We rent robot cells to body shops, foundries and packing halls. Hirers change every few months, and the arms are knocked, overloaded and badly parked. We need a floor-mounted six-axis robot arm. The controller cabinet exists and is not part of this request.

1. Carry 235 kg at 2.55 m, measured from the turning axis to the wrist centre. The wrist must work from 0.3 to 2.7 m above the floor.
2. Hold that load all day with its centre of mass 300 mm ahead of the tool flange and 200 mm to one side.
3. Turn at least 150° each way at the base. The three main axes reach 80°/s and the three wrist axes 100°/s.
4. Return to a weld point within 0.5 mm under load.
5. Tool flange to ISO 9409-1-160-11-M12.
6. Fit our floor plates: M24 bolts on 524 × 600 mm, with 45 mm guide sleeves at the front two.
7. The foot stands on a 1,200 × 800 mm pallet, and the whole arm weighs no more than 1,500 kg.
8. Run from the cabinet's 400 V drives with a mean draw of 2.7 kW. The cabinet's cables plug in at the rear of the foot, safe from fork trucks.
9. If control is lost at full speed, the three main axes must stop without a broken casting. Cheap parts may be spent.
10. After an emergency stop, staff must be able to free each axis singly to release a trapped person.
11. Keep its position for 12 months unplugged.
12. Stand dust, oil mist and weld spatter. A failed drive is put right on site, with the foot still bolted down.
13. We take 2,000 a year and aim for a works cost of €25,000 each, without the cabinet.

---

**What the load asks of each axis**

The payload weighs 235 × 9.81 = 2,305 N. The links are 320 mm forward to the shoulder, 1,075 mm of lower arm, and 1,142.5 mm of forearm set 200 mm above the elbow axis. With the lower arm at its limit, 85° forward, reach is 320 + 1,075 × sin 85° + √(1,142.5² + 200²) = 2,551 mm. With the shoulder 780 mm up, the wrist can rise to 3,015 mm; with the arm forward the elbow is 874 mm up, and the wrist reaches the floor.

The flange is 200 mm ahead of the wrist centre, so the load's centre lies 500 mm ahead and 200 mm to the side, or 539 mm away. Stretched out, it is up to 2,773 mm from the shoulder and gives 6.4 kNm there. The arm's own weight adds an estimated 7 kNm. No drive of sensible size holds 13 kNm all day, so the shoulder needs help.

**Choosing the layout**

| Choice | Taken | Rejected, and why |
|---|---|---|
| Elbow drive | On the elbow | Low down, through a parallel link: relieves the shoulder of (24 + 57 kg) × 9.81 × 1.075 m = 0.85 kNm, but adds a rod and wearing joints and limits folding |
| Shoulder relief | Spring balancer | Counterweight: 7.9 kNm at 0.6 m takes 1,340 kg, which breaks the pallet limit |
| Wrist motors | Motor 4 at the elbow, 5 and 6 in the wrist | All behind the elbow: saves about 0.2 kNm at axis 3, but needs nested shafts through the tube and bevel gears in the wrist, which add cost and play |
| Gears of axes 4 and 5 | Spur trains | Two more cycloidal reducers: against the cost aim, as the two trains share every gear but the last wheel |

**A spring that helps only when the arm leans**

The rod pin sits 226 mm from axis 2. With the arm upright, pin, axis and trunnions lie in line, so the spring gives no torque, and the drive holds the forearm and load alone. At 85° forward the rod has drawn out 243 mm. Three nested springs then pull 36 kN on a 220 mm lever, which is 7.9 kNm.

The rod's M24 thread bears 36,000 / 353 = 102 MPa. The rod pin bends most where its 38 mm neck meets the collar: 36 kN × 23 mm gives 156 MPa. Both are 42CrMo4; their fatigue at thread and steps has still to be worked out.

**Torque, axis by axis**

Rated torque is motor torque × ratio × efficiency, capped by the gearing. For axis 2 that is 24 × 246.3 × 0.9 = 5,321 Nm.

| Axis | Must hold, Nm | Rated / peak, Nm | Speed, °/s | Motor, ratio |
|---|---|---|---|---|
| 1 | inertia only | 4,296 / 12,250 | 100 | 5 kW, 203 |
| 2 | 5,510 (estimate) | 5,321 / 13,500 | 90 | 5 kW, 246 |
| 3 | 5,190 (estimate) | 4,900 / 12,250 | 90 | 5 kW, 231 |
| 4 | 1,330 | 1,577 / 3,000 | 170 | 2 kW, 177 |
| 5 | 1,330 | 1,349 / 2,700 | 120 | 2 kW, 151 |
| 6 | 461 | 697 / 1,750 | 190 | 2 kW, 121 |

- **Axis 1:** the stretched, loaded arm has about 3,500 kg m². Peak torque gives 3.5 rad/s², so full speed takes 0.5 s.
- **Axes 4 and 5:** 2,305 N × √(500² + 200²) mm = 1,241 Nm. The hand, about 45 kg within 200 mm of the axis, adds 88 Nm at most.
- **Structure at the shoulder:** 32 M12 screws on a 346 mm circle carry the peak 13.5 kNm, or 2.4 kN each. At a friction of 0.12 each needs 20 kN of clamp. Tightening to 120 Nm gives about 50 kN.
- **Floor:** shoulder drive, spring and overhang together tip the foot with about 24 kNm. Straight ahead, over two bolts 524 mm behind the front pair, that is 23 kN a bolt; over a corner, one bolt takes about 30 kN. A runaway stop brings more.

One motor size serves axes 1 to 3, which helps the price and the hire depot's spares.

**A wrist that repeats**

The forearm tube runs in taper roller bearings with 140 and 120 mm bores, preloaded by a lock nut. The payload alone puts about 12 kN on the front one.

Axes 4 and 5 each use three spur stages of modules 1, 2 and 3. Eccentric bushes set the last mesh, which leaves an estimated 1.4 minutes of play. At 539 mm that is 0.22 mm.

The thrust of the tilt bearings would draw the wrist fork's cheeks together. A 20 mm cast web ties them.

**Stopping a runaway arm**

Axes 2 and 3 run into rubber blocks backed by cast lugs. At an assumed 8 J/cm³ the shoulder block's 650 cm³ take 5.2 kJ and the elbow block's 315 cm³ take 2.5 kJ. With the load's centre at the flange, the arm brings an estimated 4.0 and 1.9 kJ. With it 300 mm further out, that rises to about 4.5 and 2.4 kJ.

The blocks are 68 and 80 mm long. At 54 and 60 mm they would take only 4.1 and 1.9 kJ, against 4.3 and 2.1 kJ. The longer stroke lets the arm fall further, which adds 5,510 × 8.4 / 250 = 185 J and 5,190 × 12 / 237 = 263 J; both are counted above. Length adds no force, so the lugs bear no more than behind short blocks. Still, 5.2 kJ over 41 mm is 127 kN on average, or 32 kNm about axis 2. The peak, and whether lugs, finger and floor bolts bear it, must be worked out. Axis 3 works from −176° to 66°, which leaves its blocks their room. The elbow block is longer than its 62 mm of thickness, so the test must also show that it doesn't buckle.
 Axis 1 has a plain 40 mm pin of S355 that bends over a forged block. It takes an estimated 5.8 kJ against 5.3 kJ, and is then renewed.

**Iron, and little tooling**

Aluminium castings would be lighter. At equal sections, though, they bend more than twice as much, and by estimate iron stays within 1,500 kg. At 2,000 a year sand patterns pay off, and they avoid the fixtures and long seams of a weldment.

| Pieces | Material | Process | What it asks of the shape |
|---|---|---|---|
| Base, frame, lower arm, elbow and wrist housings, tilt body, forearm tube, balancer housing | Ductile iron | Sand casting, machining | Draft, cored rooms, 3 mm of stock on faces |
| Gear covers, cable cover, board box, box collar | Aluminium A356 | Gravity die casting | Draft, few milled faces |
| Wheels, pinions | 16MnCr5 | Turning, hobbing, hardening | Run-out for the hob |
| Rod, pins, trunnion, tool disc | Mainly 42CrMo4; C45 and S355 for plain pins | Turning, grinding where they run | Round forms |
| Connector box, guard, brackets, plates | DC01, S235 | Laser, brake | One thickness of inside radius |
| Gaskets | NBR, foam | Die cutting | Flat outlines |
| Dampers | NBR on steel | Moulding | Wells for the screws |

Motors with brakes and resolvers, four cycloidal reducers, bearings, seals, clamps and plugs are bought. So is the 24 V battery pack for the brakes, a loose accessory that the model leaves out.

**Cables that twist instead of dragging**

- **Axis 1:** the harness rises through a pipe and twists 170° over 650 mm, or 262° a metre. Torsion cable for 360° a metre suits it.
- **Axis 4:** the wrist cables twist 300° over about 924 mm of tube, or 325° a metre. They need the same grade.
- **Axis 5:** motor 6's lead winds once round the axis and spreads 120° over 790 mm.

The sockets face the rear in a steel box under a guard. A board in the frame reads the resolvers, and a battery keeps the turn counts. Six recessed buttons lift one brake each, from a 24 V line that no stop switches off. For when the mains are off, each arm comes with its own 24 V battery pack of 2 Ah, which is kept at the cell and charged before each hire. It plugs into the power socket in place of the cabinet's cable. A button draws 1 A, so the pack can hold one brake open for two hours.

**Building and mending it**

1. Join base, reducer 1 and frame, then fit the shoulder reducer.
2. Hang the lower arm.
3. Build the elbow with its tube, and the wrist, on the bench, and screw them on.
4. Close the balancer in a press and pin it in.
5. Lay the harness, fill with oil and calibrate with pins in the zero holes.

Motors 1 to 4 come off from outside, with the arm slung, as their brakes go too. Reducer 2 needs the balancer unpinned against 20 kN; a safe way must be laid down. Reducer 1 is screwed on from under the foot, so changing it means lifting the base. For 5 and 6 the wrist is changed whole: twelve M12 screws, with its plugs under one cover.

**Check against the brief**

| Need | Verdict |
|---|---|
| 1 Load, reach, height | Reach and height met: 2,551 mm, with only 1 mm in hand; the wrist works from below 0.3 m up to 3,015 mm; 235 kg missed as need 2 sets it |
| 2 Offset load held all day | Missed on axis 2 by 4% and on axis 3 by 6% in their worst poses; axes 4 and 6 meet it; axis 5 isn't shown, as its 1% hangs on the hand's true mass and the heat of a shut-in motor, both to be worked out |
| 3 Turn and speeds | Met: ±170°; slowest main axes 90°/s, slowest wrist axis 120°/s |
| 4 0.5 mm | To be tested; at 2,750 mm it is 0.6 minutes, so axis 1's play must be worked out first |
| 5, 6 Flange and floor | Met: 11 M12 on 160 mm; M24 holes on 524 × 600 mm, 45 mm sleeve bores in front |
| 7 Pallet and mass | Pallet met: foot 1,009 × 704 mm with its guard; mass not shown: specified at 1,310 kg, though the castings may bring it to about 1,370 kg, and the changes below must be added |
| 8 Supply | 400 V and rear sockets met, but the buyer must still say whether the cabinet's plugs fit; fork trucks missed, as the guard shields the plugs only from above and ends 41 mm behind the box; mean draw to be tested |
| 9 Runaway | All three stops to be tested; by estimate those of axes 1, 2 and 3 take 5.8, 5.2 and 2.5 kJ, against 5.3, 4.5 and 2.4 kJ; the castings' strength isn't shown yet |
| 10 Freeing an axis | Lifting each brake met: after a stop from the cabinet's 24 V line, and with the mains off from the arm's own battery pack; a freed arm can drop, so a prop and the push by hand must be worked out |
| 11 Position memory | To be tested; estimated at over two years |
| 12 Dust, repair | Sealing to be tested; repair missed for reducer 1, whose screws lie under the foot, not shown for reducer 2, and met for the other drives |
| 13 Cost | Not costed: drives, castings and hand work must be priced; served by sand-cast iron, shared gears and one large motor size |

Weak spots:
- The springs have only 6 mm left before solid at the end of the damper's stroke. This stays open: if their tolerances use it up, the coils need more room.
- The last wheel of axis 5 and the tilt body are reamed together and stay a pair.
- Some cast openings and large sheet edges must be dressed by hand.

**Bare plugs, tired drives**

The model that follows has none of these changes yet. All hold up its release: the first guards people, the others alter bought drives and the castings round them. Together they may add no more than 1,500 − 1,370 = 130 kg.

- **Plugs:** the foot needs a steel bumper behind and beside them, within the pallet's last 1,200 − 1,009 = 191 mm. Its strength against a fork truck has to be worked out.
- **Axes 2 and 3:** reducers rated a tenth above the estimates, 1.1 × 5,510 = 6,060 and 1.1 × 5,190 = 5,710 Nm, and on all three main axes a motor of 5,710 / (231 × 0.9) = 27.5 Nm. Their own added weight must be counted, also against the rubber blocks, which have only about 0.7 and 0.1 kJ in hand, and their size and current checked.
- **Reducer 1:** a ring under it, wide enough to be screwed to the base from above, outside the 440 mm turntable, at some cost in height and mass. The stop block of axis 1 stands in its way and must be refitted.

design.py (build123d, millimetres) builds the pieces and their assembly, and ends with product, the parts list, where each made piece names the folder of its shop programs. Part 1 of 6:

FILE: design.py
"""Six-axis industrial robot, 235 kg at 2.55 m, with a spring balancer."""
import functools
import math
from collections import namedtuple

from build123d import *


UP, DOWN, FORE, AFT, LEFT, RIGHT = (Vector(v) for v in ((0, 0, 1), (0, 0, -1), (1, 0, 0), (-1, 0, 0), (0, 1, 0), (0, -1, 0)))

# Machined features. "at" lies on the finished floor or face, and "out" points to the spindle.
Seat = namedtuple("Seat", "name at out d height cored mouth island", defaults=(0, 0, 0))  # cored: what is open already; mouth: where the lead-in is; island: what stays in the middle
Flat = namedtuple("Flat", "name at out size height")
Groove = namedtuple("Groove", "name at out d width")  # in the wall of a bore
Holes = namedtuple("Holes", "name at out d depth kind sink pitch", defaults=("clear", None, None))  # kind: clear, blind, tap or ream; sink: counterbore


def polar(radius, angle, about=(0, 0)):
    return about[0] + radius * math.cos(math.radians(angle)), about[1] + radius * math.sin(math.radians(angle))


def evenly(count, first=0):
    return [first + 360 * k / count for k in range(count)]


def thrice(*angles):
    return [third + a for third in evenly(3) for a in angles]


def spots(at, out, pairs):
    """Points on the face through at; pairs are (x, y), (x, z) or (y, z), whichever lie in it."""
    u, v = (LEFT, UP) if out.X else (FORE, UP) if out.Y else (FORE, LEFT)
    return [Vector(at) + u * a + v * b for a, b in pairs]


def ring(at, out, circle, angles):
    return spots(at, out, [polar(circle / 2, a) for a in angles])


def corners(a, b):
    return [(a, b), (-a, b), (-a, -b), (a, -b)]


def oblong(u, v, width, height, radius):
    return [(u + a, v + b, radius) for a, b in corners(width / 2 - radius, height / 2 - radius)]


def angle_to(point, about=(0, 0)):
    return math.degrees(math.atan2(point[1] - about[1], point[0] - about[0]))


# ---------------------------------------------------------------- axes and pose
SHOULDER_X, SHOULDER_Z, LOWER_ARM, ELBOW_RISE, FOREARM, HAND = 320, 780, 1075, 200, 1142.5, 200
POSE_2, POSE_3 = -19, 4
RANGE_1, RANGE_2, RANGE_3, RANGE_4, RANGE_5, RANGE_6 = 170, (-65, 85), (-176, 66), 300, 120, 360

# ---------------------------------------------------------------- shop sizes
DRAFT, STOCK, LEAD_IN, PLAY, TIGHT, KEY_PLAY = 1.5, 3, 0.8, 0.06, 0.04, 0.02
JOURNAL, BIG_JOURNAL, DOWEL_FIT = 0.014, 0.024, 0.012  # m5 and m6 under inner rings, m6 pins
EDGE_BREAK = 0.3  # the chamfer on cut edges and mouths of holes that lie open to the hand
SHIM, TILT_SHIM = 0.5, 1  # DIN 988 rings, chosen at assembly to set the bearings
PITCH = {3: 0.5, 4: 0.7, 5: 0.8, 6: 1, 8: 1.25, 10: 1.5, 12: 1.75, 16: 2, 20: 2.5, 24: 3}
CLEAR = {3: 3.4, 4: 4.5, 5: 5.5, 6: 6.6, 8: 9, 10: 11, 12: 13.5, 16: 17.5}
HEAD = {3: (5.5, 2.5), 4: (7, 3), 5: (8.5, 4), 6: (10, 5), 8: (13, 6), 10: (16, 8), 12: (18, 10), 16: (24, 14)}  # ISO 4762 head and key
DRILL_POINT, JIG_POINT, RELIEF = 0.182, 0.3, (19.6, 6)  # points of 140 degrees and, for passages and slanted holes, of 118; DIN 76 relief for M24
TOOLING = 6.8  # holes by which a casting is screwed to the fixture; later they drain it, or are shut
SET_SCREW, CLINCH_HOLE, LUG_PALM, LUG_LENGTH = 12, 5.4, 1.2, 20.5
LOCK_SCREW, LOCK_GROOVE = (8, 20), (9, 2)  # a set screw that keeps a pin in its bore, and the width and depth of the pin's groove
DRIVE_PIN, DOWEL, ZERO_PIN = (10, 30), (6, 18), 8
# Beside a pilot or a round dowel, the pin that clocks a joint is a diamond pin. Their distance may then be off by 0.12 with a 6 mm pin, and by 0.2 with a 10 mm one.
DIAMOND, PIN_SUNK = {6: (1, 4.8, 0.04), 10: (1.5, 8, 0.06)}, 0.5  # width of the lands, width over the waist, and play; how far the round shank ends under the face
PORT, DRAIN, PORT_PITCH = 16, 22, 1.5  # oil ports
PLUGS = {PORT: (12, 21, 3, 8), DRAIN: (14, 27, 4, 10)}  # DIN 908: length of thread, collar and its height, key


def dowel_hole(at, out, circle, angle, size=DRIVE_PIN):
    """A diamond pin clocks each reducer to both of its links."""
    return Holes("dowel", ring(at, out, circle, [angle]), out, size[0], size[1] / 2 + 0.5, "ream")


def zero_hole(at, out, depth=ZERO_PIN):
    """Each joint has one in both of its links. They line up when the axis stands at zero, and only then do the two pins of the calibration gauge go in."""
    return Holes("zero mark", [Vector(at)], out, ZERO_PIN, depth, "ream")


def pinion_shank(motor):
    """Chilled and shrunk into the motor's shaft, so that no force passes its bearings."""
    return round(1.0014 * motor.shank, 3)


def housing_bore(bearing):
    """A press fit for the outer ring."""
    return bearing.outside - (0.02 if bearing.outside <= 45 else 0.03 if bearing.outside <= 100 else 0.075)


# ---------------------------------------------------------------- bought drives
Motor = namedtuple("Motor", "flange circle spigot screw plate d length shaft shank socket plug amps rated peak")  # socket: its radius and height; amps: what the plug bears
LARGE = Motor(180, 200, 114.3, 12, 18, 176, 270, 35, 18, (91, 170), 46, 70, 24, 75)
MEDIUM = Motor(130, 145, 110, 8, 12, 126, 200, 25, 16, (4, 218), 29, 30, 9.5, 30)
SMALL = Motor(100, 115, 80, 8, 10, 96, 196, 20, 11, (51, 94), 23, 20, 6.4, 20)
SPIGOT_HEIGHT, STUB, SHANK_DEPTH, PLUG_LENGTH = 4, 15, 28, 32

# body and flange diameters, flange from and to, output plate, widths of seal and disc, teeth of the input and crank gears
Reducer = namedtuple("Reducer", "body flange start end plate thick seal disc throw module sun planet bore pins")
RV1 = Reducer(345, 410, 100, 120, 340, 28, 8, 22, 2.2, 1.5, 66, 60, 90, 40)
RV2 = Reducer(318, 372, 47, 85, 316, 28, 8, 20, 2, 1.25, 18, 96, 36, 46)
RV3 = Reducer(284, 388, 35, 65, 272, 24, 8, 17, 1.8, 1.25, 18, 90, 36, 46)
RV6 = Reducer(140, 180, 14, 26, 132, 12, 5, 9, 0.9, 0.8, 18, 54, 20, 40)
CENTRE_MODULE, CENTRE_TEETH, CENTRE_PINION = 2.5, 98, 18

Bearing = namedtuple("Bearing", "bore outside width")
Taper = namedtuple("Taper", "bore outside width cup")
TUBE_FRONT, TUBE_REAR = Taper(140, 190, 32, 25), Taper(120, 165, 29, 23)  # ISO 355: 32928, 32924
TILT_BEARING, OUTPUT_BEARING, MIDDLE_BEARING = Taper(80, 110, 20, 16), Taper(25, 47, 15, 11.5), Taper(20, 42, 15, 12)  # 32916, 32005, 32004
EYE_BEARING, TRUNNION_BEARING, TRUNNION_BALL = Bearing(30, 62, 20), Bearing(35, 55, 20), 25  # 22206; ISO 12240-1 GE 35, and the width of its inner ring
PIPE_SEAL, FRONT_SEAL, REAR_SEAL, TILT_SEAL, ROD_SEAL = Bearing(75, 95, 10), Bearing(170, 200, 15), Bearing(90, 110, 12), Bearing(80, 100, 10), Bearing(50, 62, 7)  # DIN 3760
INNER_EYE_SEAL, OUTER_EYE_SEAL, TRUNNION_SEAL = Bearing(38, 55, 7), Bearing(38, 62, 7), REAR_SEAL
MOTOR_SEALS = {size: Bearing(size.shaft, outside, 7) for size, outside in ((LARGE, 47), (MEDIUM, 35), (SMALL, 30))}  # DIN 3760: they keep the gear oil out of windings and brakes
WHEEL_CAP = Bearing(0, 160, 15)  # an end cap for a DIN 3760 bore

# ---------------------------------------------------------------- base
BASE_LOW, BASE_SKIRT, BASE_NECK, NECK_D, BASE_D, BASE_WALL = 26, 176, 238, 410, 670, 26
BASE_ROOF, RV1_FACE, BASE_PAD, BASE_REAR, TUNNEL_HALF, TUNNEL_TOP = 150, 185, 212, -390, 205, 198
FOOT_TOP, FOOT_BOLT, FOOT_SPARE, FOOT_TAPS, RIB_X = 56, (262, 300), (322, 228), ((312, 298), (350, 280)), 188
FLOOR_SLEEVE, SPOT_FACE = (45, 15), (52, 2)  # H7 bores in the front feet, for the foundation's two guide sleeves
FOOT = [(200, 150, 20), (290, 130, 20), (350, 215, 24), (352, 330, 22), (200, 332, 20)]
# In an overrun the plain, tough pin bends over the block at 4.8 kN m and takes 5.8 kJ; the stretched arm, with its load 300 ahead of the flange, brings 5.3 kJ. It is then renewed.
STOP_RADIUS, STOP_PIN_D, STOP_PIN_LENGTH, STOP_PIN_DEPTH, STOP_LOCK = 273, 40, 90, 60, 44
# The block is a rib on a wide foot. Of the pin's 96 kN two dowels take the shear, at 150 MPa, and the two far screws the tipping, with 40 kN at most where they bear 152.
STOP_BLOCK, STOP_RIB, STOP_FOOT, STOP_AT, STOP_DOWEL = (124, 124, 64), 50, 20, Vector(-278, 0, 210), (20, 40)
PIPE_D, PIPE_BORE, PIPE_FOOT, PIPE_TOP = 75, 68, BASE_ROOF - 6, 388
SUMP, SUMP_OUTLET, DRAIN_FACE, DRAIN_Z, DRAIN_BOSS = (110, 6), (-24, 43), 318, 166, 34  # axis 1 drains from under its reducer to the left side
TUNNEL_ROOF, STUD_DEPTH, SHORT_REACH = 170, 17, 64  # the harness clamps of axis 1, from the tip of the stud to the middle of the harness
COLLAR_DEPTH, COLLAR_LIP, COLLAR_WEB, BOX_Z, BOX_SIZE, BOX_REAR, SHEET = 56, 18, 10, 98, (396, 172), -594, 2
COLLAR_SCREWS, CABLE_PORT = corners(170, 52), (300, 110, 25)
BOX_SCREWS = (-150, 0, 150)
GUARD_X, GUARD_HALF, GUARD_SHEET, GUARD_LIP = (-635, -352), 218, 2.5, 20
POWER_SOCKET, SIGNAL_SOCKET = (-120, 8), (60, 0)  # across and up on the rear panel
POWER_CUTOUT, SIGNAL_CUTOUT, POWER_SCREWS, SIGNAL_SCREWS = (36, 98, 3), 30, corners(16, 55), corners(16, 16)

BASE_FLOOR_HOLES = Holes("M24 floor bolts and transport bolts", spots((0, 0, FOOT_TOP), UP, corners(*FOOT_BOLT) + corners(*FOOT_SPARE)), UP, 30, FOOT_TOP + 4)
BASE_FOOT_HOLES = Holes("fork lift set", spots((0, 0, FOOT_TOP), UP, [p for at in FOOT_TAPS for p in corners(*at)]), UP, 12, 18, "tap")
BASE_TOOLING = Holes("tooling holes", spots((0, 0, FOOT_TOP), UP, corners(355, 322)), UP, TOOLING, FOOT_TOP - BASE_LOW + 2)
BASE_CARRIER_HOLES = Holes("carrier screws", ring((0, 0, RV1_FACE), UP, 280, evenly(18, 10)), UP, CLEAR[16], RV1_FACE - BASE_ROOF + 2)
BASE_STOP_HOLES = Holes("stop block", spots(STOP_AT, UP, corners(45, 45)), UP, 16, 26, "tap")
BASE_STOP_DOWELS = Holes("stop dowels", spots(STOP_AT, UP, [(-32, 0), (32, 0)]), UP, STOP_DOWEL[0], STOP_DOWEL[1] / 2 + 0.5, "ream")
BASE_GUARD_HOLES = Holes("guard", spots((-370, 0, BASE_PAD), UP, [(0, y) for y in BOX_SCREWS]), UP, 8, 16, "tap")
BASE_SPARE_HOLES = Holes("movable stops", ring((0, 0, 202), UP, 2 * STOP_RADIUS - 16, range(-150, 151, 15)), UP, 12, 18, "tap")
BASE_COLLAR_HOLES = Holes("collar", spots((BASE_REAR, 0, BOX_Z), AFT, COLLAR_SCREWS), AFT, 8, 18, "tap")
BASE_EARTH_HOLE = Holes("earth screw", [Vector(-80, -48, BASE_ROOF)], DOWN, 6, 14, "tap")
BASE_CLAMP_HOLE = Holes("harness clamp", [Vector(-344, 0, TUNNEL_ROOF)], DOWN, 8, STUD_DEPTH + 1, "tap")
BASE_DOWEL_HOLE, BASE_ZERO = dowel_hole((0, 0, RV1_FACE), UP, 220, 60), zero_hole((0, NECK_D / 2 + 2, 226), LEFT)
BASE_DRAIN = Holes("oil drain", [Vector(SUMP_OUTLET[0], DRAIN_FACE, DRAIN_Z)], LEFT, DRAIN, 17, "tap", None, PORT_PITCH)
BASE_OIL_WAYS = [Holes("sump outlet", [Vector(*SUMP_OUTLET, RV1_FACE - SUMP[1])], UP, 10, RV1_FACE - SUMP[1] - DRAIN_Z, "blind"),
                 Holes("drain passage", BASE_DRAIN.at, LEFT, DRAIN - 2, DRAIN_FACE - SUMP_OUTLET[1] - 2, "blind")]
BASE_UNDER = [
    *[Seat("foot pad", p, DOWN, 104, STOCK) for p in spots((0, 0, 0), UP, corners(*FOOT_BOLT))],
    *[Seat("guide sleeve bore", (FOOT_BOLT[0], y, FLOOR_SLEEVE[1]), DOWN, *FLOOR_SLEEVE, 0, FLOOR_SLEEVE[1]) for y in (-FOOT_BOLT[1], FOOT_BOLT[1])],
    Seat("screw face", (0, 0, BASE_ROOF), DOWN, 330, STOCK, 60), BASE_EARTH_HOLE,
]
BASE_ABOVE = [
    Seat("neck", (0, 0, BASE_NECK), UP, 424, STOCK + 1, 330),
    Seat("reducer room", (0, 0, RV1_FACE + 8), UP, 356, 45, 330, 45),
    Seat("carrier seat", (0, 0, RV1_FACE), UP, RV1.plate + PLAY, 8, 60, 8),
    Seat("O-ring recess", (0, 0, RV1_FACE - 2), UP, 119.5, 2, 60),
    Seat("sump", (0, 0, RV1_FACE - SUMP[1]), UP, SUMP[0], SUMP[1] - 2, 60),
    Seat("pipe seat", (0, 0, BASE_ROOF - 1), UP, PIPE_D, RV1_FACE - SUMP[1] - BASE_ROOF + 1, 64, RV1_FACE - SUMP[1] - BASE_ROOF + 1),
    *[Seat("bolt face", p, UP, *SPOT_FACE) for p in spots((0, 0, FOOT_TOP - SPOT_FACE[1]), UP, corners(*FOOT_BOLT))],
    *[Seat("stop pad", STOP_AT + LEFT * y, UP, STOP_BLOCK[0] + 12, STOCK) for y in (-40, 0, 40)],
    Flat("drain plug face", BASE_DRAIN.at[0], LEFT, (DRAIN_BOSS + 4, DRAIN_BOSS + 4), STOCK),
    *[Seat("guard pad", p, UP, 44, STOCK) for p in BASE_GUARD_HOLES.at],
    BASE_CARRIER_HOLES, BASE_DOWEL_HOLE, BASE_STOP_HOLES, BASE_STOP_DOWELS, BASE_GUARD_HOLES, BASE_SPARE_HOLES,
]

# ---------------------------------------------------------------- end stops of axes 2 and 3
# Rubber blocks of 90 Shore A, each backed by a cast lug. Squeezed by 60% they take 8 J a cm3: 5.2 kJ on axis 2 and 2.5 kJ on axis 3.
# At full speed the stretched arm, with its load 300 ahead of the flange, brings 4.5 and 2.4 kJ, with the rotor and its fall. At full squeeze axis 2 stands at 95 or -75 degrees, and axis 3 at 78 or -188.
Damper = namedtuple("Damper", "width thick length lug radius y cores", defaults=[()])  # cores: holes that let a thick block cure through
SHOULDER_DAMPER, ELBOW_DAMPER = Damper(116, 88, 68, 60, 250, -89, corners(38, 20) + [(0, 22), (0, -22)]), Damper(70, 62, 80, 44, 237, -200)
DAMPER_PLATE, DAMPER_SCREWS, OVERRUN = 4, ((-17, 0), (17, 0)), 0.5  # the striker meets it so many degrees past the range


def damper_faces(size, centre, pull, *angles):
    """The drafted faces of the two lugs. The blocks' fronts lie at these angles; the striker turns clockwise toward the first."""
    faces = []
    for angle, sense in zip(angles, (-1, 1)):
        outward, onward = spots((0, 0, 0), pull, [polar(1, angle), polar(1, angle + 90 * sense)])
        at = Vector(centre[0], size.y, centre[1]) + outward * size.radius + onward * (size.length + DAMPER_PLATE)
        faces.append(Plane(at, x_dir=outward, z_dir=pull * math.tan(math.radians(DRAFT)) - onward))
    return faces


def damper_holes(faces):
    return [Holes("damper", [face.from_local_coords(p) for p in DAMPER_SCREWS], face.z_dir, 6, 14, "tap") for face in faces]


# ---------------------------------------------------------------- frame
FRAME_FOOT, FRAME_CHAMBER, FRAME_DECK, TURNTABLE_D, SHOULDER_D = RV1_FACE + RV1.end, 356, 388, 440, 496
FRAME_RIGHT, COLUMN_LEFT, FRAME_LEFT, RV2_FACE, MOTOR_2_FACE, MOTOR_1_FACE = -40, 24, 190, -110, 62, 381  # crosswise sizes, and last the height of motor 1's face
RV2_SEAT = RV2_FACE + RV2.end
MOTOR_1_ANGLE = 115
MOTOR_1_AT = (*polar(CENTRE_MODULE * (CENTRE_TEETH + CENTRE_PINION) / 2, MOTOR_1_ANGLE), MOTOR_1_FACE)
TRUNNION = (-360, -192, 632)
EAR_INSIDE, EAR_OUTSIDE, EAR_BORE, TROUGH = 196, 228, 50, 392  # the cast inner faces stand 3.5 off the bearings; the pins' shoulders locate the balancer
COLUMN = [(100, 385, 45), (240, 420, 100), (300, 470, 108), (SHOULDER_X, SHOULDER_Z, SHOULDER_D / 2), (-250, 620, -315), (90, 470, 55)]
EAR = [(TRUNNION[0], TRUNNION[2], 58), (-160, 510, 160), (-20, 372, 30), (-50, 585, -175)]
WINDOW = [(195, 476, 52), (258, 462, 66)]
BOARD_BAY, BAY_OPENING, BAY_COVER, BAY_SCREWS = (214, 484), (208, 128, 22), (244, 164), corners(108, 68) + [(0, 72), (0, -72)]
PEDESTAL, CABLE_WAY = oblong(211, 481, 278, 210, 30), oblong(54, 504, 100, 72, 26)  # a box that ties the column to the turntable
STOP_PIN_TOP, STOP_BOSS, TRUNNION_LOCK, LOCK_REACH = 324, 72, 213, (39, 64)
CRADLE_PADS = [((-300, -398, 434), 46), ((-244, -300, 366), 22)]
ROD_PIN, FINGER_RADII, FINGER_HALF, FINGER_ROUND = (-221, -48), [SHOULDER_DAMPER.radius + s * SHOULDER_DAMPER.width / 2 for s in (-1, 1)], 10, 8  # on the lower arm; the finger behind the pin meets the dampers
DAMPERS_2 = damper_faces(SHOULDER_DAMPER, (SHOULDER_X, SHOULDER_Z), RIGHT, angle_to(ROD_PIN) - RANGE_2[1] - OVERRUN - FINGER_HALF, angle_to(ROD_PIN) - RANGE_2[0] + OVERRUN + FINGER_HALF)
BUTTRESS = [(SHOULDER_X, SHOULDER_Z, SHOULDER_D / 2 - 14), (412, 1094, 20), (358, 1088, 20)]  # it carries the upper lug, behind the arm
CLIP_D, CLIP_BAND, CLIP_WALL, BRACKET = 52, 20, 2.5, 4
SHOULDER_CLIP = (284, -268, 530)

FRAME_CASE_1_HOLES = Holes("reducer 1", ring((0, 0, FRAME_FOOT), DOWN, 378, evenly(24, 7.5)), DOWN, 12, 23, "tap")
FRAME_CASE_2_HOLES = Holes("reducer 2", ring((SHOULDER_X, RV2_SEAT, SHOULDER_Z), RIGHT, 346, evenly(32)), RIGHT, 12, 25, "tap")
FRAME_MOTOR_1_HOLES = Holes("motor 1", ring(MOTOR_1_AT, UP, LARGE.circle, evenly(4, 45)), UP, 12, 15, "tap")
FRAME_MOTOR_2_HOLES = Holes("motor 2", ring((SHOULDER_X, MOTOR_2_FACE, SHOULDER_Z), LEFT, LARGE.circle, evenly(4, 45)), LEFT, 12, 15, "tap")
FRAME_BAY_HOLES = Holes("board cover", spots((BOARD_BAY[0], FRAME_LEFT, BOARD_BAY[1]), LEFT, BAY_SCREWS), LEFT, 6, 13, "tap")
FRAME_DOWEL_1, FRAME_DOWEL_2 = dowel_hole((0, 0, FRAME_FOOT), DOWN, 378, 90), dowel_hole((SHOULDER_X, RV2_SEAT, SHOULDER_Z), RIGHT, 346, 180 / 32)
FRAME_ZEROS = [zero_hole((0, TURNTABLE_D / 2 + 4, 320), LEFT), zero_hole((SHOULDER_X + ROD_PIN[0], COLUMN_LEFT, SHOULDER_Z + ROD_PIN[1]), LEFT, COLUMN_LEFT - FRAME_RIGHT + 1)]
FRAME_CLAMP_HOLE = Holes("harness clamp", [Vector(SHORT_REACH - STUD_DEPTH, 0, 410)], AFT, 8, STUD_DEPTH + 1, "tap")
FRAME_STOP_LOCK = Holes("stop pin lock", [Vector(STOP_RADIUS, LOCK_REACH[0], STOP_PIN_TOP + STOP_LOCK)], LEFT, LOCK_SCREW[0], 22, "tap")
FRAME_EAR_LOCKS = Holes("trunnion locks", [Vector(TRUNNION) + out * TRUNNION_LOCK + AFT * LOCK_REACH[1] for out in (RIGHT, LEFT)], AFT, LOCK_SCREW[0], 42, "tap")
FRAME_BRACKET_HOLES = Holes("cable bracket", spots((0, FRAME_RIGHT, 446), RIGHT, [(348, 0), (374, 0)]), RIGHT, 8, 16, "tap")
FRAME_PORTS_1 = Holes("oil ports", [Vector(80, -100, MOTOR_1_FACE - 2)], UP, PORT, 30, "tap", None, PORT_PITCH)
FRAME_LEVEL_1 = Holes("oil level", [Vector(48, 230, 350)], LEFT, PORT, 16, "tap", None, PORT_PITCH)  # the pinion of motor 1 runs 14 deep in the oil
FRAME_PORTS_2 = Holes("oil ports", ring((SHOULDER_X, MOTOR_2_FACE, SHOULDER_Z), LEFT, 250, (90, 270)), LEFT, PORT, 30, "tap", None, PORT_PITCH)
FRAME_TOOLING = Holes("tooling holes", [Vector(x, y, TROUGH) for x, y in ((-215, -130), (-200, -250), (-90, -250))], UP, TOOLING, 66)
FRAME_UNDER = [
    Seat("flange", (0, 0, FRAME_FOOT), DOWN, 452, STOCK, 320),
    Seat("case seat", (0, 0, FRAME_FOOT + 11), DOWN, RV1.body + PLAY, 11, 326, 11),
    Seat("pipe seal", (0, 0, FRAME_CHAMBER + 11), DOWN, PIPE_SEAL.outside, 11, 68, 11),
    Seat("pipe hole", (0, 0, FRAME_DECK + 1), DOWN, PIPE_D + 5, FRAME_DECK - FRAME_CHAMBER - 10, 68),
    Seat("pin boss", (STOP_RADIUS, 0, STOP_PIN_TOP), DOWN, STOP_BOSS + 8, 2 * STOCK),
    Seat("stop pin bore", (STOP_RADIUS, 0, STOP_PIN_TOP + STOP_PIN_DEPTH), DOWN, STOP_PIN_D, STOP_PIN_DEPTH, 0, STOP_PIN_DEPTH), FRAME_CASE_1_HOLES, FRAME_DOWEL_1,
]
FRAME_ABOVE = [
    Seat("motor 1 face", MOTOR_1_AT, UP, 232, FRAME_DECK - MOTOR_1_FACE),
    Seat("motor 1 spigot", Vector(MOTOR_1_AT) + DOWN * 5, UP, LARGE.spigot + PLAY, 5, 0, 5),
    Seat("pinion hole", (*MOTOR_1_AT[:2], 326), UP, 56, MOTOR_1_FACE - 331),
    Seat("port face", FRAME_PORTS_1.at[0], UP, 44, 2 * STOCK),
    FRAME_MOTOR_1_HOLES, FRAME_PORTS_1,
]


def ear_seats(out):
    face = Vector(TRUNNION) + out * EAR_OUTSIDE
    deep = EAR_OUTSIDE - EAR_INSIDE + 1
    return [Seat("ear face", face, out, 104, STOCK), Seat("ear bore", face - out * deep, out, EAR_BORE, deep, 0, deep)]


FRAME_RIGHT_SIDE = [
    Seat("case room", (SHOULDER_X, RV2_SEAT, SHOULDER_Z), RIGHT, 400, RV2_SEAT - FRAME_RIGHT, 300),
    Seat("case seat", (SHOULDER_X, 14, SHOULDER_Z), RIGHT, RV2.body + PLAY, 14 - RV2_SEAT, 300, 14 - RV2_SEAT),
    FRAME_CASE_2_HOLES, FRAME_DOWEL_2, FRAME_BRACKET_HOLES,
]
FRAME_LEFT_SIDE = [
    Flat("board cover face", (BOARD_BAY[0], FRAME_LEFT, BOARD_BAY[1]), LEFT, (BAY_COVER[0] + 36, BAY_COVER[1] + 34), STOCK),
    Seat("motor 2 face", (SHOULDER_X, MOTOR_2_FACE, SHOULDER_Z), LEFT, 330, STOCK, 60),
    Seat("motor 2 spigot", (SHOULDER_X, MOTOR_2_FACE - 5, SHOULDER_Z), LEFT, LARGE.spigot + PLAY, 5, 60, 5),
    Seat("plug face", FRAME_LEVEL_1.at[0], LEFT, 50, STOCK + 1),
    *ear_seats(LEFT), FRAME_MOTOR_2_HOLES, FRAME_BAY_HOLES, FRAME_PORTS_2,
    Holes("level passage", FRAME_LEVEL_1.at, LEFT, 10, 80), FRAME_LEVEL_1,
]
FRAME_SPARE_HOLES = Holes("movable stops", ring((SHOULDER_X, FRAME_RIGHT, SHOULDER_Z), RIGHT, 448, (15, 0, -15, -30, 150)), RIGHT, 16, 22, "tap")
FRAME_EAR_HOLES = Holes("fork lift set", spots((0, TRUNNION[1] - EAR_OUTSIDE - STOCK, 0), RIGHT, [(-318, 568), (-278, 568), (-298, 528)]), RIGHT, 10, 16, "tap")
FRAME_LAST = [*FRAME_ZEROS, FRAME_CLAMP_HOLE, FRAME_STOP_LOCK, FRAME_EAR_LOCKS, *damper_holes(DAMPERS_2)]

# ---------------------------------------------------------------- lower arm: z runs from axis 2 to axis 3
ARM_WALL, ARM_PARTING, ARM_BEVEL, HUB_2_D, HUB_3_D = 12, -238, 44, 368, 330
ARM_FLOOR_2, RV3_FACE, ARM_FLOOR_3 = -156, -190, -224
# rear edge (x, z), front edge (x, z), inner and outer face (y), width of the rear and of the front bevel
ARM_ROWS = [
    (polar(HUB_2_D / 2, 160), polar(HUB_2_D / 2, -20), -140, -325, 70, 70),
    ((-128, 190), (222, 80), -140, -328, 78, 76),
    ((-106, 330), (254, 240), -141, -335, 82, 78),
    ((-120, 480), (249, 400), -153, -352, 72, 74),
    ((-146, 630), (222, 580), -184, -372, 62, 60),
    ((-170, 780), (196, 740), -205, -383, 54, 46),
    ((-184, 930), (174, 900), -211, -385, 48, 38),
    (polar(HUB_3_D / 2, 170, (0, LOWER_ARM)), polar(HUB_3_D / 2, -10, (0, LOWER_ARM)), -211, -385, 40, 40),
]
LUG_D, LUG_FACE, FINGER_END, PIN_SHANK, PIN_DEPTH = 88, -166, -46, 45, 60
FINGER = [(*polar(r, angle_to(ROD_PIN) + sense * (FINGER_HALF - math.degrees(math.asin(FINGER_ROUND / r)))), FINGER_ROUND)
          for r, senses in ((FINGER_RADII[1] - FINGER_ROUND, (-1, 1)), (FINGER_RADII[0] + FINGER_ROUND, (1, -1))) for sense in senses]
ARM_BOSSES = [(-66, 523, -364), (78, 520, -368), (-68, 825, -392), (87, 822, -392)]  # x, z, face
ARM_PADS, PAD_FACE, PAD_SCREWS = [(-36, 816), (55, 814)], -390, (0, 22)
ARM_FACET, FACET_RISE = [(-54, 556, 6), (56, 780, 6), (-62, 780, 6)], 1.5
ARM_HORNS = [[(-194, 1072, 14), (-158, 1072, 24)], [(188, 1028, 12), (160, 1022, 20)]]
HUB_RECESS = [(*polar(far, a, (0, LOWER_ARM)), r) for a, (far, r) in zip(thrice(30, 90), [(106, -50), (66, 26)] * 3)]  # three lobes between the elbow's screw clusters
STRIKER_ANGLE, STRIKER_END, STRIKER = 39, -229, oblong(ELBOW_DAMPER.radius, 0, ELBOW_DAMPER.width, 64, 26)  # a boss on the elbow housing
STRIKER_HALF = max(angle_to(c) + math.degrees(math.asin((c[2] + 0.8) / math.hypot(*c[:2]))) for c in STRIKER)
DAMPERS_3 = damper_faces(ELBOW_DAMPER, (0, LOWER_ARM), LEFT, STRIKER_ANGLE - RANGE_3[1] - OVERRUN - STRIKER_HALF, STRIKER_ANGLE - RANGE_3[0] + OVERRUN + STRIKER_HALF)
ARM_LUG = [(*ROD_PIN, LUG_D / 2 + 8), (-130, -95, 20), (-160, 20, 20)]
FINGER_POCKET = [(*polar(r, angle_to(ROD_PIN)), d / 2) for r, d in ((256, 38), (268, 42))]
FINGER_HEEL, FINGER_BEVEL = [(*polar(180, angle_to(ROD_PIN) + a), 8) for a in (-14, 0, 14)], 28  # the heel ties the finger to the hub; the bevel passes the balancer's nose
ARM_BUFFER = (208, ARM_PARTING, 696)

ARM_M16_HOLES = Holes("reducer 2, M16", ring((0, ARM_FLOOR_2, 0), RIGHT, 288, thrice(*[60 + 360 / 21 * k for k in (-1.5, -0.5, 0.5, 1.5)])), RIGHT, CLEAR[16], 50, "clear", (32, 10))
ARM_M12_HOLES = Holes("reducer 2, M12", ring((0, ARM_FLOOR_2, 0), RIGHT, 288, thrice(*[360 / 21 * k for k in (-1, 0, 1)])), RIGHT, CLEAR[12], 50, "clear", (32, 6))
ARM_ELBOW_HOLES = Holes("reducer 3", ring((0, ARM_FLOOR_3, LOWER_ARM), RIGHT, 224, thrice(*range(0, 61, 12))), RIGHT, CLEAR[12], 38, "clear", (22, 3))
ARM_DOWEL_2, ARM_DOWEL_3 = dowel_hole((0, RV2_FACE, 0), LEFT, 220, 60), dowel_hole((0, RV3_FACE, LOWER_ARM), LEFT, 224, 90)
ARM_ZERO_2, ARM_ZERO_3 = zero_hole((ROD_PIN[0], FINGER_END, ROD_PIN[1]), LEFT), zero_hole((147, RV3_FACE - 9, LOWER_ARM), FORE)
ARM_PIN_HOLE = Holes("rod pin screw", [Vector(ROD_PIN[0], LUG_FACE + PIN_DEPTH + 1, ROD_PIN[1])], RIGHT, 12, 21, "tap")
ARM_PAD_HOLES = Holes("dress pack pads", [Vector(x, PAD_FACE, z + up) for x, z in ARM_PADS for up in PAD_SCREWS], RIGHT, 8, 11, "tap")
ARM_CLAMP_HOLES = Holes("harness clamps", [Vector(70, -141, 300), Vector(9, -203, 740)], LEFT, 8, 17, "tap")
CLAMP_REACH = 104  # from the tip of the stud to the middle of the harness
ARM_JACK_HOLES = Holes("jacking screws", ring((0, ARM_FLOOR_3, LOWER_ARM), RIGHT, 224, thrice(80, 100)), RIGHT, 8, 42, "tap")
ARM_BUFFER_HOLE = Holes("buffer", [Vector(ARM_BUFFER)], FORE, 8, 28, "tap")
ARM_INSIDE = [
    Seat("finger end", *ring(LEFT * FINGER_END, LEFT, sum(FINGER_RADII), [angle_to(ROD_PIN)]), LEFT, 156, STOCK + 1),
    Seat("shoulder pilot", (0, RV2_FACE, 0), LEFT, RV2.plate + PLAY, 6, 0, 6),
    Seat("elbow pilot", (0, RV3_FACE, LOWER_ARM), LEFT, RV3.plate + PLAY, 6, 0, 6),
    ARM_DOWEL_2, ARM_DOWEL_3, ARM_ZERO_2,
]
ARM_OUTSIDE = [
    Seat("lug face", (ROD_PIN[0], LUG_FACE, ROD_PIN[1]), RIGHT, 62, STOCK),
    Seat("pin bore", ARM_PIN_HOLE.at[0], RIGHT, PIN_SHANK, PIN_DEPTH + 1, 0, PIN_DEPTH + 1), ARM_PAD_HOLES,
    *[Holes("dress pack boss", [Vector(x, y, z)], RIGHT, 12, 36, "tap") for x, z, y in ARM_BOSSES],
]
ARM_LAST = [ARM_JACK_HOLES, ARM_BUFFER_HOLE, ARM_CLAMP_HOLES, ARM_PIN_HOLE, ARM_ZERO_3, *damper_holes(DAMPERS_3)]

# ---------------------------------------------------------------- spur trains of axes 4 and 5; heights count from the cover joint
# Flanks bear 1030 MPa at the rated torques and 1450 at the starting torques, roots 240 and 480 (ISO 6336).
FIRST, SECOND, PINION_TEETH, OUTPUT_MODULE, WHEEL_4_TEETH, WHEEL_5_TEETH, SHIFT = (1, 123), (2, 85), 17, 3, 83, 71, 0.4
# What comes off each tooth, by its module; it leaves the joints 1.4 minutes of play. Eccentric bushes set the last mesh by 0.07 either way.
THINNING, ECCENTRIC, BUSH = {1: 0.03, 2: 0.03, 3: 0.01}, 0.1, (56, 14)
GASKET, MOTOR_DEPTH, COVER_BOSS, COVER_FLOOR, COVER_ROOF, COVER_TOP = 1, 25, 85, 99, 92, 107  # the covers' roofs bear the thrust of the taper roller bearings
WHEEL_BAND, FIRST_BAND, SECOND_BAND = (2, 54), (7, 23), (58, 82)
FIRST_HUB, SECOND_HUB, FIRST_SEAT, SECOND_SEAT = (3, 25), (56, 83), 22, 34
FIRST_FIT, SECOND_FIT, WHEEL_4_FIT = 0.035, 0.05, 0.09  # the wheels are shrunk on, and hold 330, 950 and 5200 N m before their keys bear
FIRST_KEY, SECOND_KEY, TUBE_KEY = (6, 6, 16, 3.5), (10, 8, 22, 5), (16, 10, 45, 6)  # DIN 6885 A: width, height, length, depth in the shaft


def train(teeth, *angles):
    """Centres of the output pinion, the middle pinion and the motor, from the last wheel's."""
    at, found = (0, 0), []
    for (module, wheel), angle in zip(((OUTPUT_MODULE, teeth), SECOND, FIRST), angles):
        found.append(at := polar(module * (wheel + PINION_TEETH) / 2, angle, at))
    return found


TRAIN_4, TRAIN_5 = train(WHEEL_4_TEETH, 45, -5, -70), train(WHEEL_5_TEETH, 180, 190, 155)
POCKETS_4, POCKETS_5 = ([polar(ECCENTRIC, angle_to(output) + 90, output), middle] for output, middle, _ in (TRAIN_4, TRAIN_5))
POCKET_D, POCKET_DEPTHS = (BUSH[0], housing_bore(MIDDLE_BEARING)), (OUTPUT_BEARING.width, MIDDLE_BEARING.width - FIRST_HUB[0])


def shaft_seats(points, out, depths=POCKET_DEPTHS):
    """Pockets for the output shaft's bush and the middle shaft's bearing, with a relief under each inner ring."""
    return [seat for p, b, d, deep in zip(points, (OUTPUT_BEARING, MIDDLE_BEARING), POCKET_D, depths) for seat in (
        Seat("bearing pocket", p - out * deep, out, d, deep, 0, deep), Seat("relief", p - out * (deep + 1), out, b.outside - 7, 1))]


def motor_seats(at, out, motor, face, height, hole, wall):
    return [Seat("motor face", at, out, face, height), Seat("motor spigot", at - out * 5, out, motor.spigot + PLAY, 5, 0, 5), Seat("pinion hole", at - out * (wall + 0.5), out, hole, wall - 4.5)]


def tangents(circles):
    """A belt anticlockwise round circles (u, v, radius; negative in a hollow): the direction from each centre to where it leaves."""
    return [math.degrees(math.atan2(b[1] - a[1], b[0] - a[0]) - math.acos((a[2] - b[2]) / math.dist(a[:2], b[:2]))) for a, b in zip(circles, circles[1:] + circles[:1])]


def along(circles, inset, count, first=0.0):
    """Evenly spaced points on that belt, moved in by inset."""
    ways, legs = tangents(circles), []
    for k, (a, b) in enumerate(zip(circles, circles[1:] + circles[:1])):
        sweep, p, q = (ways[k] - ways[k - 1]) % 360, polar(a[2] - inset, ways[k], a), polar(b[2] - inset, ways[k], b)
        legs.append((math.radians(sweep) * (a[2] - inset), lambda t, a=a, start=ways[k - 1], sweep=sweep: polar(a[2] - inset, start + t * sweep, a)))
        legs.append((math.dist(p, q), lambda t, p=p, q=q: (p[0] + t * (q[0] - p[0]), p[1] + t * (q[1] - p[1]))))
    found = []
    for k in range(count):
        left = (k + first) / count * sum(length for length, _ in legs)
        for length, point in legs:
            if left <= length:
                found.append(tuple(round(v, 1) for v in point(left / length)))
                break
            left -= length
    return found


# ---------------------------------------------------------------- elbow housing: origin on axis 3, x along the forearm
BARREL_D, BARREL_FRONT, ELBOW_WALL, GEAR_4_FACE, DRUM_D, MOTOR_3_FACE = 284, 222, 10, -215, 396, 104
RV3_SEAT = RV3_FACE + RV3.end
FRONT_CUP, REAR_CUP = 168, -161
CASE_4 = [(0, 0, 166), (*TRAIN_4[2], 92), (*TRAIN_4[1], 94), (*TRAIN_4[0], 117)]
CASE_4_SCREWS, CASE_4_DOWELS = along(CASE_4, 9, 14, 0.2), along(CASE_4, 9, 2, 0.1)
NUT_ROOM, NUT_FLOOR = 214, REAR_CUP - TUBE_REAR.cup - 2  # room round the lock nut for its socket, and for a drift behind the washer's tab
ELBOW_LUG = [(216, 26, 12), (214, 58, 12), (170, 60, 20), (176, 14, 20)]
JUNCTION_AT, JUNCTION_SIZE = (112, 150, ELBOW_RISE), (120, 64, 90)
ELBOW_PAD, ELBOW_CLIP = (186, -146, 262), (196, -96, 364)
ON_GEAR_4 = Vector(GEAR_4_FACE, 0, ELBOW_RISE)
MOTOR_4_AT = spots(ON_GEAR_4 + FORE * MOTOR_DEPTH, FORE, TRAIN_4)[2]

ELBOW_CASE_HOLES = Holes("reducer 3", ring((0, RV3_SEAT, 0), RIGHT, 360, evenly(18, 7)), RIGHT, 12, 23, "tap")
ELBOW_MOTOR_3_HOLES = Holes("motor 3", ring((0, MOTOR_3_FACE, 0), LEFT, LARGE.circle, evenly(4, 45)), LEFT, 12, 15, "tap")
ELBOW_MOTOR_4_HOLES = Holes("motor 4", ring(MOTOR_4_AT, FORE, MEDIUM.circle, evenly(4, 45)), FORE, 8, 15, "tap")
ELBOW_COVER_HOLES = Holes("gear cover", spots(ON_GEAR_4, AFT, CASE_4_SCREWS), AFT, 8, 15, "tap")
ELBOW_DOWEL_HOLES = Holes("dowels", spots(ON_GEAR_4, AFT, CASE_4_DOWELS), AFT, 6, 10, "ream")
ELBOW_JUNCTION_HOLES = Holes("junction box", spots(JUNCTION_AT, LEFT, [(-68, 0), (68, 0)]), LEFT, 6, 10, "tap")
ELBOW_BRACKET_HOLES = Holes("cable bracket", spots(ELBOW_PAD, RIGHT, [(-14, 0), (14, 0)]), RIGHT, 8, 16, "tap")
ELBOW_PORTS_3 = Holes("oil ports", ring((0, MOTOR_3_FACE, 0), LEFT, 212, (180, 270)), LEFT, PORT, 30, "tap", None, PORT_PITCH)
ELBOW_PORT_4 = Holes("oil port", [Vector(-96, 0, 350)], UP, PORT, 22, "tap", None, PORT_PITCH)
ELBOW_EYE_HOLE = Holes("lifting eye", [Vector(95, 0, 362)], UP, 12, 16, "tap")
ELBOW_TOP_HOLE = Holes("dress pack", [Vector(6, 0, 350)], UP, 8, 8, "tap")
ELBOW_SIDE_HOLES = Holes("dress pack", spots((0, -152, 0), RIGHT, [(-146, 180), (-10, 214)]), RIGHT, 8, 9, "tap")
ELBOW_CASE_DOWEL = dowel_hole((0, RV3_SEAT, 0), RIGHT, 360, 277)
UNDER_CASE, LOOP_CLAMP_REACH = Vector(0, *polar(1, tangents(CASE_4)[0])), 56  # a clamp under the gear wall carries the wrist cables
ELBOW_CLAMP_HOLE = Holes("loop clamp", [ON_GEAR_4 + FORE * 14 + UNDER_CASE * CASE_4[0][2] + FORE.cross(UNDER_CASE) * 30], UNDER_CASE, 8, STUD_DEPTH + 1, "tap")
ZERO_4_ANGLE = -40
ELBOW_ZEROS = [zero_hole((DRUM_D / 2 - 2, RV3_SEAT + 20, 0), FORE), zero_hole((184, *polar(BARREL_D / 2, ZERO_4_ANGLE, (0, ELBOW_RISE))), Vector(0, *polar(1, ZERO_4_ANGLE)))]
ELBOW_TOOLING = Holes("tooling holes", spots(ON_GEAR_4, AFT, [along(CASE_4, 9, 14)[k] for k in (6, 12, 13)]), AFT, TOOLING, 30)
ELBOW_RIGHT_SIDE = [
    Seat("case face", (0, RV3_SEAT, 0), RIGHT, DRUM_D - 2, 18, 266),
    Seat("case seat", (0, -82, 0), RIGHT, RV3.body + PLAY, -82 - RV3_SEAT, 266, -82 - RV3_SEAT),
    Flat("oil plug face", ELBOW_PORT_4.at[0], UP, (38, 38), STOCK), ELBOW_CASE_HOLES, ELBOW_CASE_DOWEL, ELBOW_BRACKET_HOLES, ELBOW_SIDE_HOLES,
]
ELBOW_LEFT_SIDE = [*motor_seats(Vector(0, MOTOR_3_FACE, 0), LEFT, LARGE, 244, 18, 50, 26), ELBOW_MOTOR_3_HOLES, ELBOW_PORTS_3, ELBOW_JUNCTION_HOLES]
ELBOW_BEHIND = [
    Flat("cover joint", ON_GEAR_4 + Vector(0, 76, 26), AFT, (510, 408), STOCK),
    Seat("rear cup", (REAR_CUP, 0, ELBOW_RISE), AFT, housing_bore(TUBE_REAR), REAR_CUP - NUT_FLOOR, 148, REAR_CUP - NUT_FLOOR),
    *shaft_seats(spots(ON_GEAR_4, AFT, POCKETS_4), AFT), ELBOW_COVER_HOLES, ELBOW_DOWEL_HOLES, ELBOW_TOOLING,
    Seat("pinion hole", MOTOR_4_AT + AFT * 4, AFT, 40, MOTOR_DEPTH - 4),
]
ELBOW_AHEAD = [
    Seat("front face", (BARREL_FRONT, 0, ELBOW_RISE), FORE, 262, STOCK, 170),
    Seat("seal seat", (BARREL_FRONT - 16, 0, ELBOW_RISE), FORE, FRONT_SEAL.outside, 16, 174, 16),
    Seat("front cup", (FRONT_CUP, 0, ELBOW_RISE), FORE, housing_bore(TUBE_FRONT), BARREL_FRONT - 16 - FRONT_CUP, 174, BARREL_FRONT - 16 - FRONT_CUP),
    Flat("motor face", MOTOR_4_AT + LEFT * 16, FORE, (170, 420), STOCK), Seat("motor spigot", MOTOR_4_AT + AFT * 5, FORE, MEDIUM.spigot + PLAY, 5, 40, 5), ELBOW_MOTOR_4_HOLES,
]
COVER_4_FLANGE, COVER_4_ROOF, COVER_4_TOP, COVER_4_NOSE = 22, 77, 95, 100
WHEEL_RECESS, SEAL_4_FLOOR = (178, 84), COVER_4_NOSE - 13  # the second wheel runs in a recess of the roof: diameter and height
LOOP_CLIP, LOOP_CLIP_D, STAY_SCREWS = (-384, 64.5, 110), 26, (42, 62)

CLIP_R, LOOP_R = CLIP_D / 2 + CLIP_WALL, LOOP_CLIP_D / 2 + CLIP_WALL
CLIP_REACH, LOOP_REACH = CLIP_R + 12, LOOP_R + 12

# ---------------------------------------------------------------- forearm tube: z from axis 3 along axis 4
TUBE_D, TUBE_WALL, TUBE_BORE, TUBE_END, TUBE_FLANGE, FLANGE_D, TUBE_SPIGOT = 180, 9, 64, -318, (622, 640), 232, 160
TUBE_THREAD, NUT_SIZE, WHEEL_4_SEAT, WHEEL_4_HUB, CIRCLIP = (120, 2), (155, 20), 100, (-2, WHEEL_BAND[1]), (96.5, 3)  # KM 24 nut, DIN 471 ring
TAB_WASHER, TAB_GROOVE, TAB_AT = (138, 164, 2, 14), (16, 10, 38, 5.5), -199  # MB 24: ring, over the tabs, thickness, inner tab
SLOT_AT, SLOT_SIZE, COLLAR_R = 396, (130, 62), 104
WRIST_CIRCLE, WRIST_ANGLES = 206, evenly(12, 15)
TUBE_HOLES = Holes("wrist screws", ring((0, 0, TUBE_FLANGE[1]), UP, WRIST_CIRCLE, WRIST_ANGLES), UP, CLEAR[12], 20)
TUBE_DOWEL_HOLE = Holes("dowel", ring((0, 0, TUBE_FLANGE[1]), UP, WRIST_CIRCLE, [90]), UP, 6, 10, "ream")
TUBE_ZERO = zero_hole((*polar(COLLAR_R, ZERO_4_ANGLE), BARREL_FRONT + 11), Vector(polar(1, ZERO_4_ANGLE)))
TUBE_PAD, TUBE_PAD_HOLE = (54, 54, 6), Holes("dress pack", [Vector(-TUBE_D / 2 - 2, 0, 518)], AFT, 6, 14, "tap")

# ---------------------------------------------------------------- wrist: origin at the wrist centre
WRIST_REAR, CHEEK_FACE, CHEEK_INSIDE, CHEEK_BOSS, GAP_REAR, WRIST_WALL = TUBE_FLANGE[1] - FOREARM, 110, 93, 76, -198, 9  # the cheeks' sizes are crosswise, the two rears lie along x
# A web ties the cheeks together up to their bosses, so that the thrust of the taper roller bearings doesn't bend them. Its edge (x, y, radius) clears the tilt cap
FORK_WEB, WEB_FILLET, WEB_EDGE = 20, 6, [(-129, 63, 14), (-84, 63, 14), (-68, 79, 8), (-56, 79)]
WRIST_ROWS = [(-480, 113, 113, 0.55), (-385, 107, 118, 0.72), (-290, 106, 124, 0.88), (-190, 106, 126, 0.92)]  # x, half width, half height, fullness
CASE_5 = [(0, 0, 132), (-175, 2, 115), (-288, 22, 45), (*TRAIN_5[1], 85), (-175, -3, 115)]
CHEEK_LEFT = [(0, 0, 126), (-290, 4, 112)]
CASE_5_SCREWS, CASE_5_DOWELS, CABLE_COVER_SCREWS = along(CASE_5, 8.5, 12, 0.3), along(CASE_5, 8.5, 2, 0.13), along(CHEEK_LEFT, 6.5, 10, 0.3)
TILT_CUP, TILT_SIDE, TILT_PILOT, TILT_REAR, TILT_D, NOSE_D, RV6_FACE = 89, 74, 4, -62, 144, 180, 176
TILT_FRONT, MOTOR_6_FACE = RV6_FACE - RV6.end, 94
MOTOR_5_AT = spots((0, MOTOR_DEPTH - CHEEK_FACE, 0), LEFT, TRAIN_5)[2]
WRIST_BOSS = (-380, -118, 6)
WRIST_RIB, WRIST_PAD = [(-380, -6, 20), (-318, -38, 16)], (-224, -46, -132)
COVER_5_FLANGE, CABLE_COVER_TOP, CAP_HEIGHT, HUB_CIRCLE, HUB_WEB, TRUNNION_FLANGE = 12, 80, 50, 56, 25, 15
TILT_LOOP = (78, 125, 178)  # the cable of motor 6 winds once round axis 5: radius, and from and to
SEAL_BOSS, PLUG_NOTCH, COUPLING_AT, COUPLING_LENGTH = (130, 13), (-240, -58, 28), (-150, -TILT_LOOP[0]), 76  # under the cable cover
HUB_SCREWS, HUB_PINS = (-36, 0, 36, 144, 180, 216), (72, 108, 252, 288)  # the pins carry the torque of axis 5
DISC_D, DISC_RECESS, DISC_SKIRT = 200, (100, 8), 164  # ISO 9409-1-160-11-M12

WRIST_TUBE_HOLES = Holes("tube screws", ring((WRIST_REAR, 0, 0), AFT, WRIST_CIRCLE, WRIST_ANGLES), AFT, 12, 20, "tap")
WRIST_DOWEL_HOLE = Holes("dowel", ring((WRIST_REAR, 0, 0), AFT, WRIST_CIRCLE, [90]), AFT, 6, 11, "ream")
WRIST_GEAR_HOLES = Holes("gear cover", spots((0, -CHEEK_FACE, 0), RIGHT, CASE_5_SCREWS), RIGHT, 6, 11, "tap")
WRIST_DOWEL_HOLES = Holes("dowels", spots((0, -CHEEK_FACE, 0), RIGHT, CASE_5_DOWELS), RIGHT, 6, 10, "ream")
WRIST_CABLE_HOLES = Holes("cable cover", spots((0, CHEEK_FACE, 0), LEFT, CABLE_COVER_SCREWS), LEFT, 6, 11, "tap")
WRIST_MOTOR_HOLES = Holes("motor 5", ring(MOTOR_5_AT, LEFT, MEDIUM.circle, evenly(4, 20)), LEFT, 8, 15, "tap")
WRIST_TOOLING = Holes("tooling holes", spots((GAP_REAR, 0, 0), FORE, corners(30, 40) + [(0, 40), (0, -40)]), FORE, TOOLING, 30)
WRIST_DRESS_HOLES = Holes("dress pack", spots(WRIST_BOSS, RIGHT, [(-16, 18), (-16, -18)]), RIGHT, 8, 14, "tap")
WRIST_PAD_HOLE = Holes("dress pack", [Vector(WRIST_PAD)], DOWN, 8, 8, "tap")
WRIST_PLUG_HOLES = WRIST_TOOLING._replace(name="blanking screws", d=8, depth=SET_SCREW + 4, kind="tap")
WRIST_CLIP_HOLE = Holes("coupling clip", [Vector(COUPLING_AT[0], CHEEK_FACE, COUPLING_AT[1] + LOOP_REACH)], LEFT, 6, 11, "tap")
WRIST_ZERO = zero_hole((0, CHEEK_FACE, TILT_LOOP[0] + 20), LEFT)


def cheek_seats(out, mouth):
    return [
        Seat("bearing seat", out * TILT_CUP, out, housing_bore(TILT_BEARING), mouth - TILT_CUP, 0, mouth - TILT_CUP),
        Seat("seal seat", out * (CHEEK_BOSS + 2), out, TILT_SEAL.outside, TILT_CUP - CHEEK_BOSS - 2, 0, TILT_CUP - CHEEK_BOSS - 2),
        Seat("hub hole", out * (CHEEK_BOSS - 1), out, TILT_SEAL.bore + 8, 3),
    ]


WRIST_RIGHT_SIDE = [Flat("cover joint", (-101, -CHEEK_FACE, 0), RIGHT, (472, 272), STOCK), *cheek_seats(RIGHT, CHEEK_FACE),
                    *shaft_seats(spots((0, -CHEEK_FACE, 0), RIGHT, POCKETS_5), RIGHT), WRIST_GEAR_HOLES, WRIST_DOWEL_HOLES, WRIST_DRESS_HOLES]
# The right bearing runs in the gear oil; the left one is packed with grease between two seals.
WRIST_LEFT_SIDE = [Flat("cover joint", (-256, CHEEK_FACE, 0), LEFT, (304, 272), STOCK), Seat("seal boss", LEFT * (CHEEK_FACE + SEAL_BOSS[1]), LEFT, SEAL_BOSS[0] + 6, STOCK),
                   Seat("cover joint", LEFT * CHEEK_FACE, LEFT, 332, STOCK, island=SEAL_BOSS[0] + 4), *cheek_seats(LEFT, CHEEK_FACE + SEAL_BOSS[1]),
                   *motor_seats(MOTOR_5_AT, LEFT, MEDIUM, 168, STOCK, 40, MOTOR_DEPTH), WRIST_CABLE_HOLES, WRIST_MOTOR_HOLES, WRIST_CLIP_HOLE, WRIST_ZERO]
WRIST_BEHIND = [
    Seat("flange", (WRIST_REAR, 0, 0), AFT, FLANGE_D + 8, STOCK + 1, 140),
    Seat("pilot", (WRIST_REAR + 7, 0, 0), AFT, TUBE_SPIGOT, 7, 146, 7), WRIST_TUBE_HOLES, WRIST_DOWEL_HOLE,
]
TILT_HUB_HOLES = [Holes("hub screws", ring(out * (TILT_SIDE - TILT_PILOT), out, HUB_CIRCLE, HUB_SCREWS), out, 10, 30, "tap") for out in (RIGHT, LEFT)]
TILT_PIN_HOLES = Holes("drive pins", ring(RIGHT * (TILT_SIDE - TILT_PILOT), RIGHT, HUB_CIRCLE, HUB_PINS), RIGHT, DRIVE_PIN[0], DRIVE_PIN[1] / 2 + 0.5, "ream")
TILT_CASE_HOLES = Holes("reducer 6", ring((TILT_FRONT, 0, 0), FORE, 162, evenly(16)), FORE, 6, 16, "tap")
TILT_CAP_HOLES = Holes("cap", ring((TILT_REAR, 0, 0), AFT, 131, evenly(4, 45)), AFT, 5, 12, "tap")
TILT_DOWEL_HOLE, DISC_DOWEL_HOLE = dowel_hole((TILT_FRONT, 0, 0), FORE, 162, 180 / 16, DOWEL), dowel_hole((0, 0, RV6_FACE), DOWN, 116, 0, DOWEL)
SYNC_BLOCK, SYNC_AT = (40, 36, 16), Vector(TILT_FRONT - 8, 0, NOSE_D / 2 - 2)
TILT_FLAT, TILT_SYNC_HOLES = Flat("flat for the sync block", SYNC_AT + AFT * 26, UP, (76, 42), STOCK), Holes("sync block", spots(SYNC_AT, UP, [(-8, -11), (-8, 11)]), UP, 5, 11, "tap")
SYNC_HOLES = Holes("screws", [p - SYNC_AT for p in TILT_SYNC_HOLES.at], DOWN, CLEAR[5], SYNC_BLOCK[2] + 0.5)
SYNC_STEP = Flat("step over the reducer's flange", (7, 0, 1), FORE, (SYNC_BLOCK[1] + 2, 4), 13)
TILT_ZERO, DISC_ZERO = zero_hole(SYNC_AT + AFT * 32, UP), zero_hole((0, DISC_D / 2, HAND - 10), LEFT)
DISC_SCREW_HOLES = Holes("carrier screws", ring((0, 0, HAND - DISC_RECESS[1]), UP, 78, thrice(30, 60, 90)), UP, CLEAR[10], 18, "clear", (18, 10.5))
DISC_TOOL_HOLES = [Holes("tool screws", ring((0, 0, HAND), UP, 160, evenly(12, 90)[1:]), UP, 12, 25, "tap"), Holes("tool dowel", ring((0, 0, HAND), UP, 160, [90]), UP, 12, 25, "ream")]

# ---------------------------------------------------------------- balancer: origin between the trunnions, x along the rod
CAN_D, CAN_WALL, CAN_FLANGE, CAN_REAR, CAN_SHOULDER, CAN_FRONT, SPRING_FLOOR, CAN_BOSS, REAR_PLATE = 352, 15, 368, -170, 346, 378, 338, 190, 12
ROD_D, ROD_THREAD, ROD_LENGTH, ROD_TAIL, EYE_R, EYE_WIDTH, EYE_NECK, EYE_SHANK = 50, 24, 515, 54, 41, 44, 60, 38
SLEEVE_D, SLEEVE_FLANGE, SLEEVE_END, LINER = 90, (150, 14), 190, (58, 50)  # inside of the balancer
LINER_BORE, GREASE_WAY = 50.05, (38, 330, 5)  # pressed in, a liner closes by 0.03, which leaves 0.06 on the chromed rod; radius, height and diameter of the way between the liners
PISTON_D, PISTON_HUB, PISTON_BACK = 292, 26, -58
Spring = namedtuple("Spring", "wire outer coils free seat")  # seat: its step on the piston; the middle one is wound left-handed
# Closed and ground square, shot-peened and preset: 65 N/mm together. At full stroke they bear 750 MPa, where EN 13906-1 allows 810, and stand 43 short of solid.
# At the end of the forward damper's stroke 6 are still left.
SPRINGS = OUTER_SPRING, MIDDLE_SPRING, INNER_SPRING = Spring(25, 310, 6, 820, -44), Spring(20, 250, 7.75, 845, -40), Spring(18, 200, 8.75, 715, -36)

CAN_PLATE_HOLES = Holes("rear plate", ring((CAN_REAR, 0, 0), AFT, 352, evenly(8, 22.5)), AFT, 10, 22, "tap")
CAN_LOBES = [(p.Y, p.Z, 17) for p in CAN_PLATE_HOLES.at]
CAN_SLEEVE_HOLES = Holes("guide sleeve", ring((CAN_FRONT, 0, 0), FORE, 124, evenly(6, 30)), FORE, 10, 20, "tap")
CAN_PORT = Holes("grease port", [Vector(88, 0, CAN_D / 2 + 10)], UP, PORT, 30, "tap", None, PORT_PITCH)
CAN_TOOLING = Holes("tooling holes", ring((CAN_FRONT - 8, 0, 0), FORE, 196, evenly(4, 45)), FORE, TOOLING, 42)
CAN_PLUG_HOLES = CAN_TOOLING._replace(name="blanking screws", d=8, depth=SET_SCREW + 2, kind="tap")
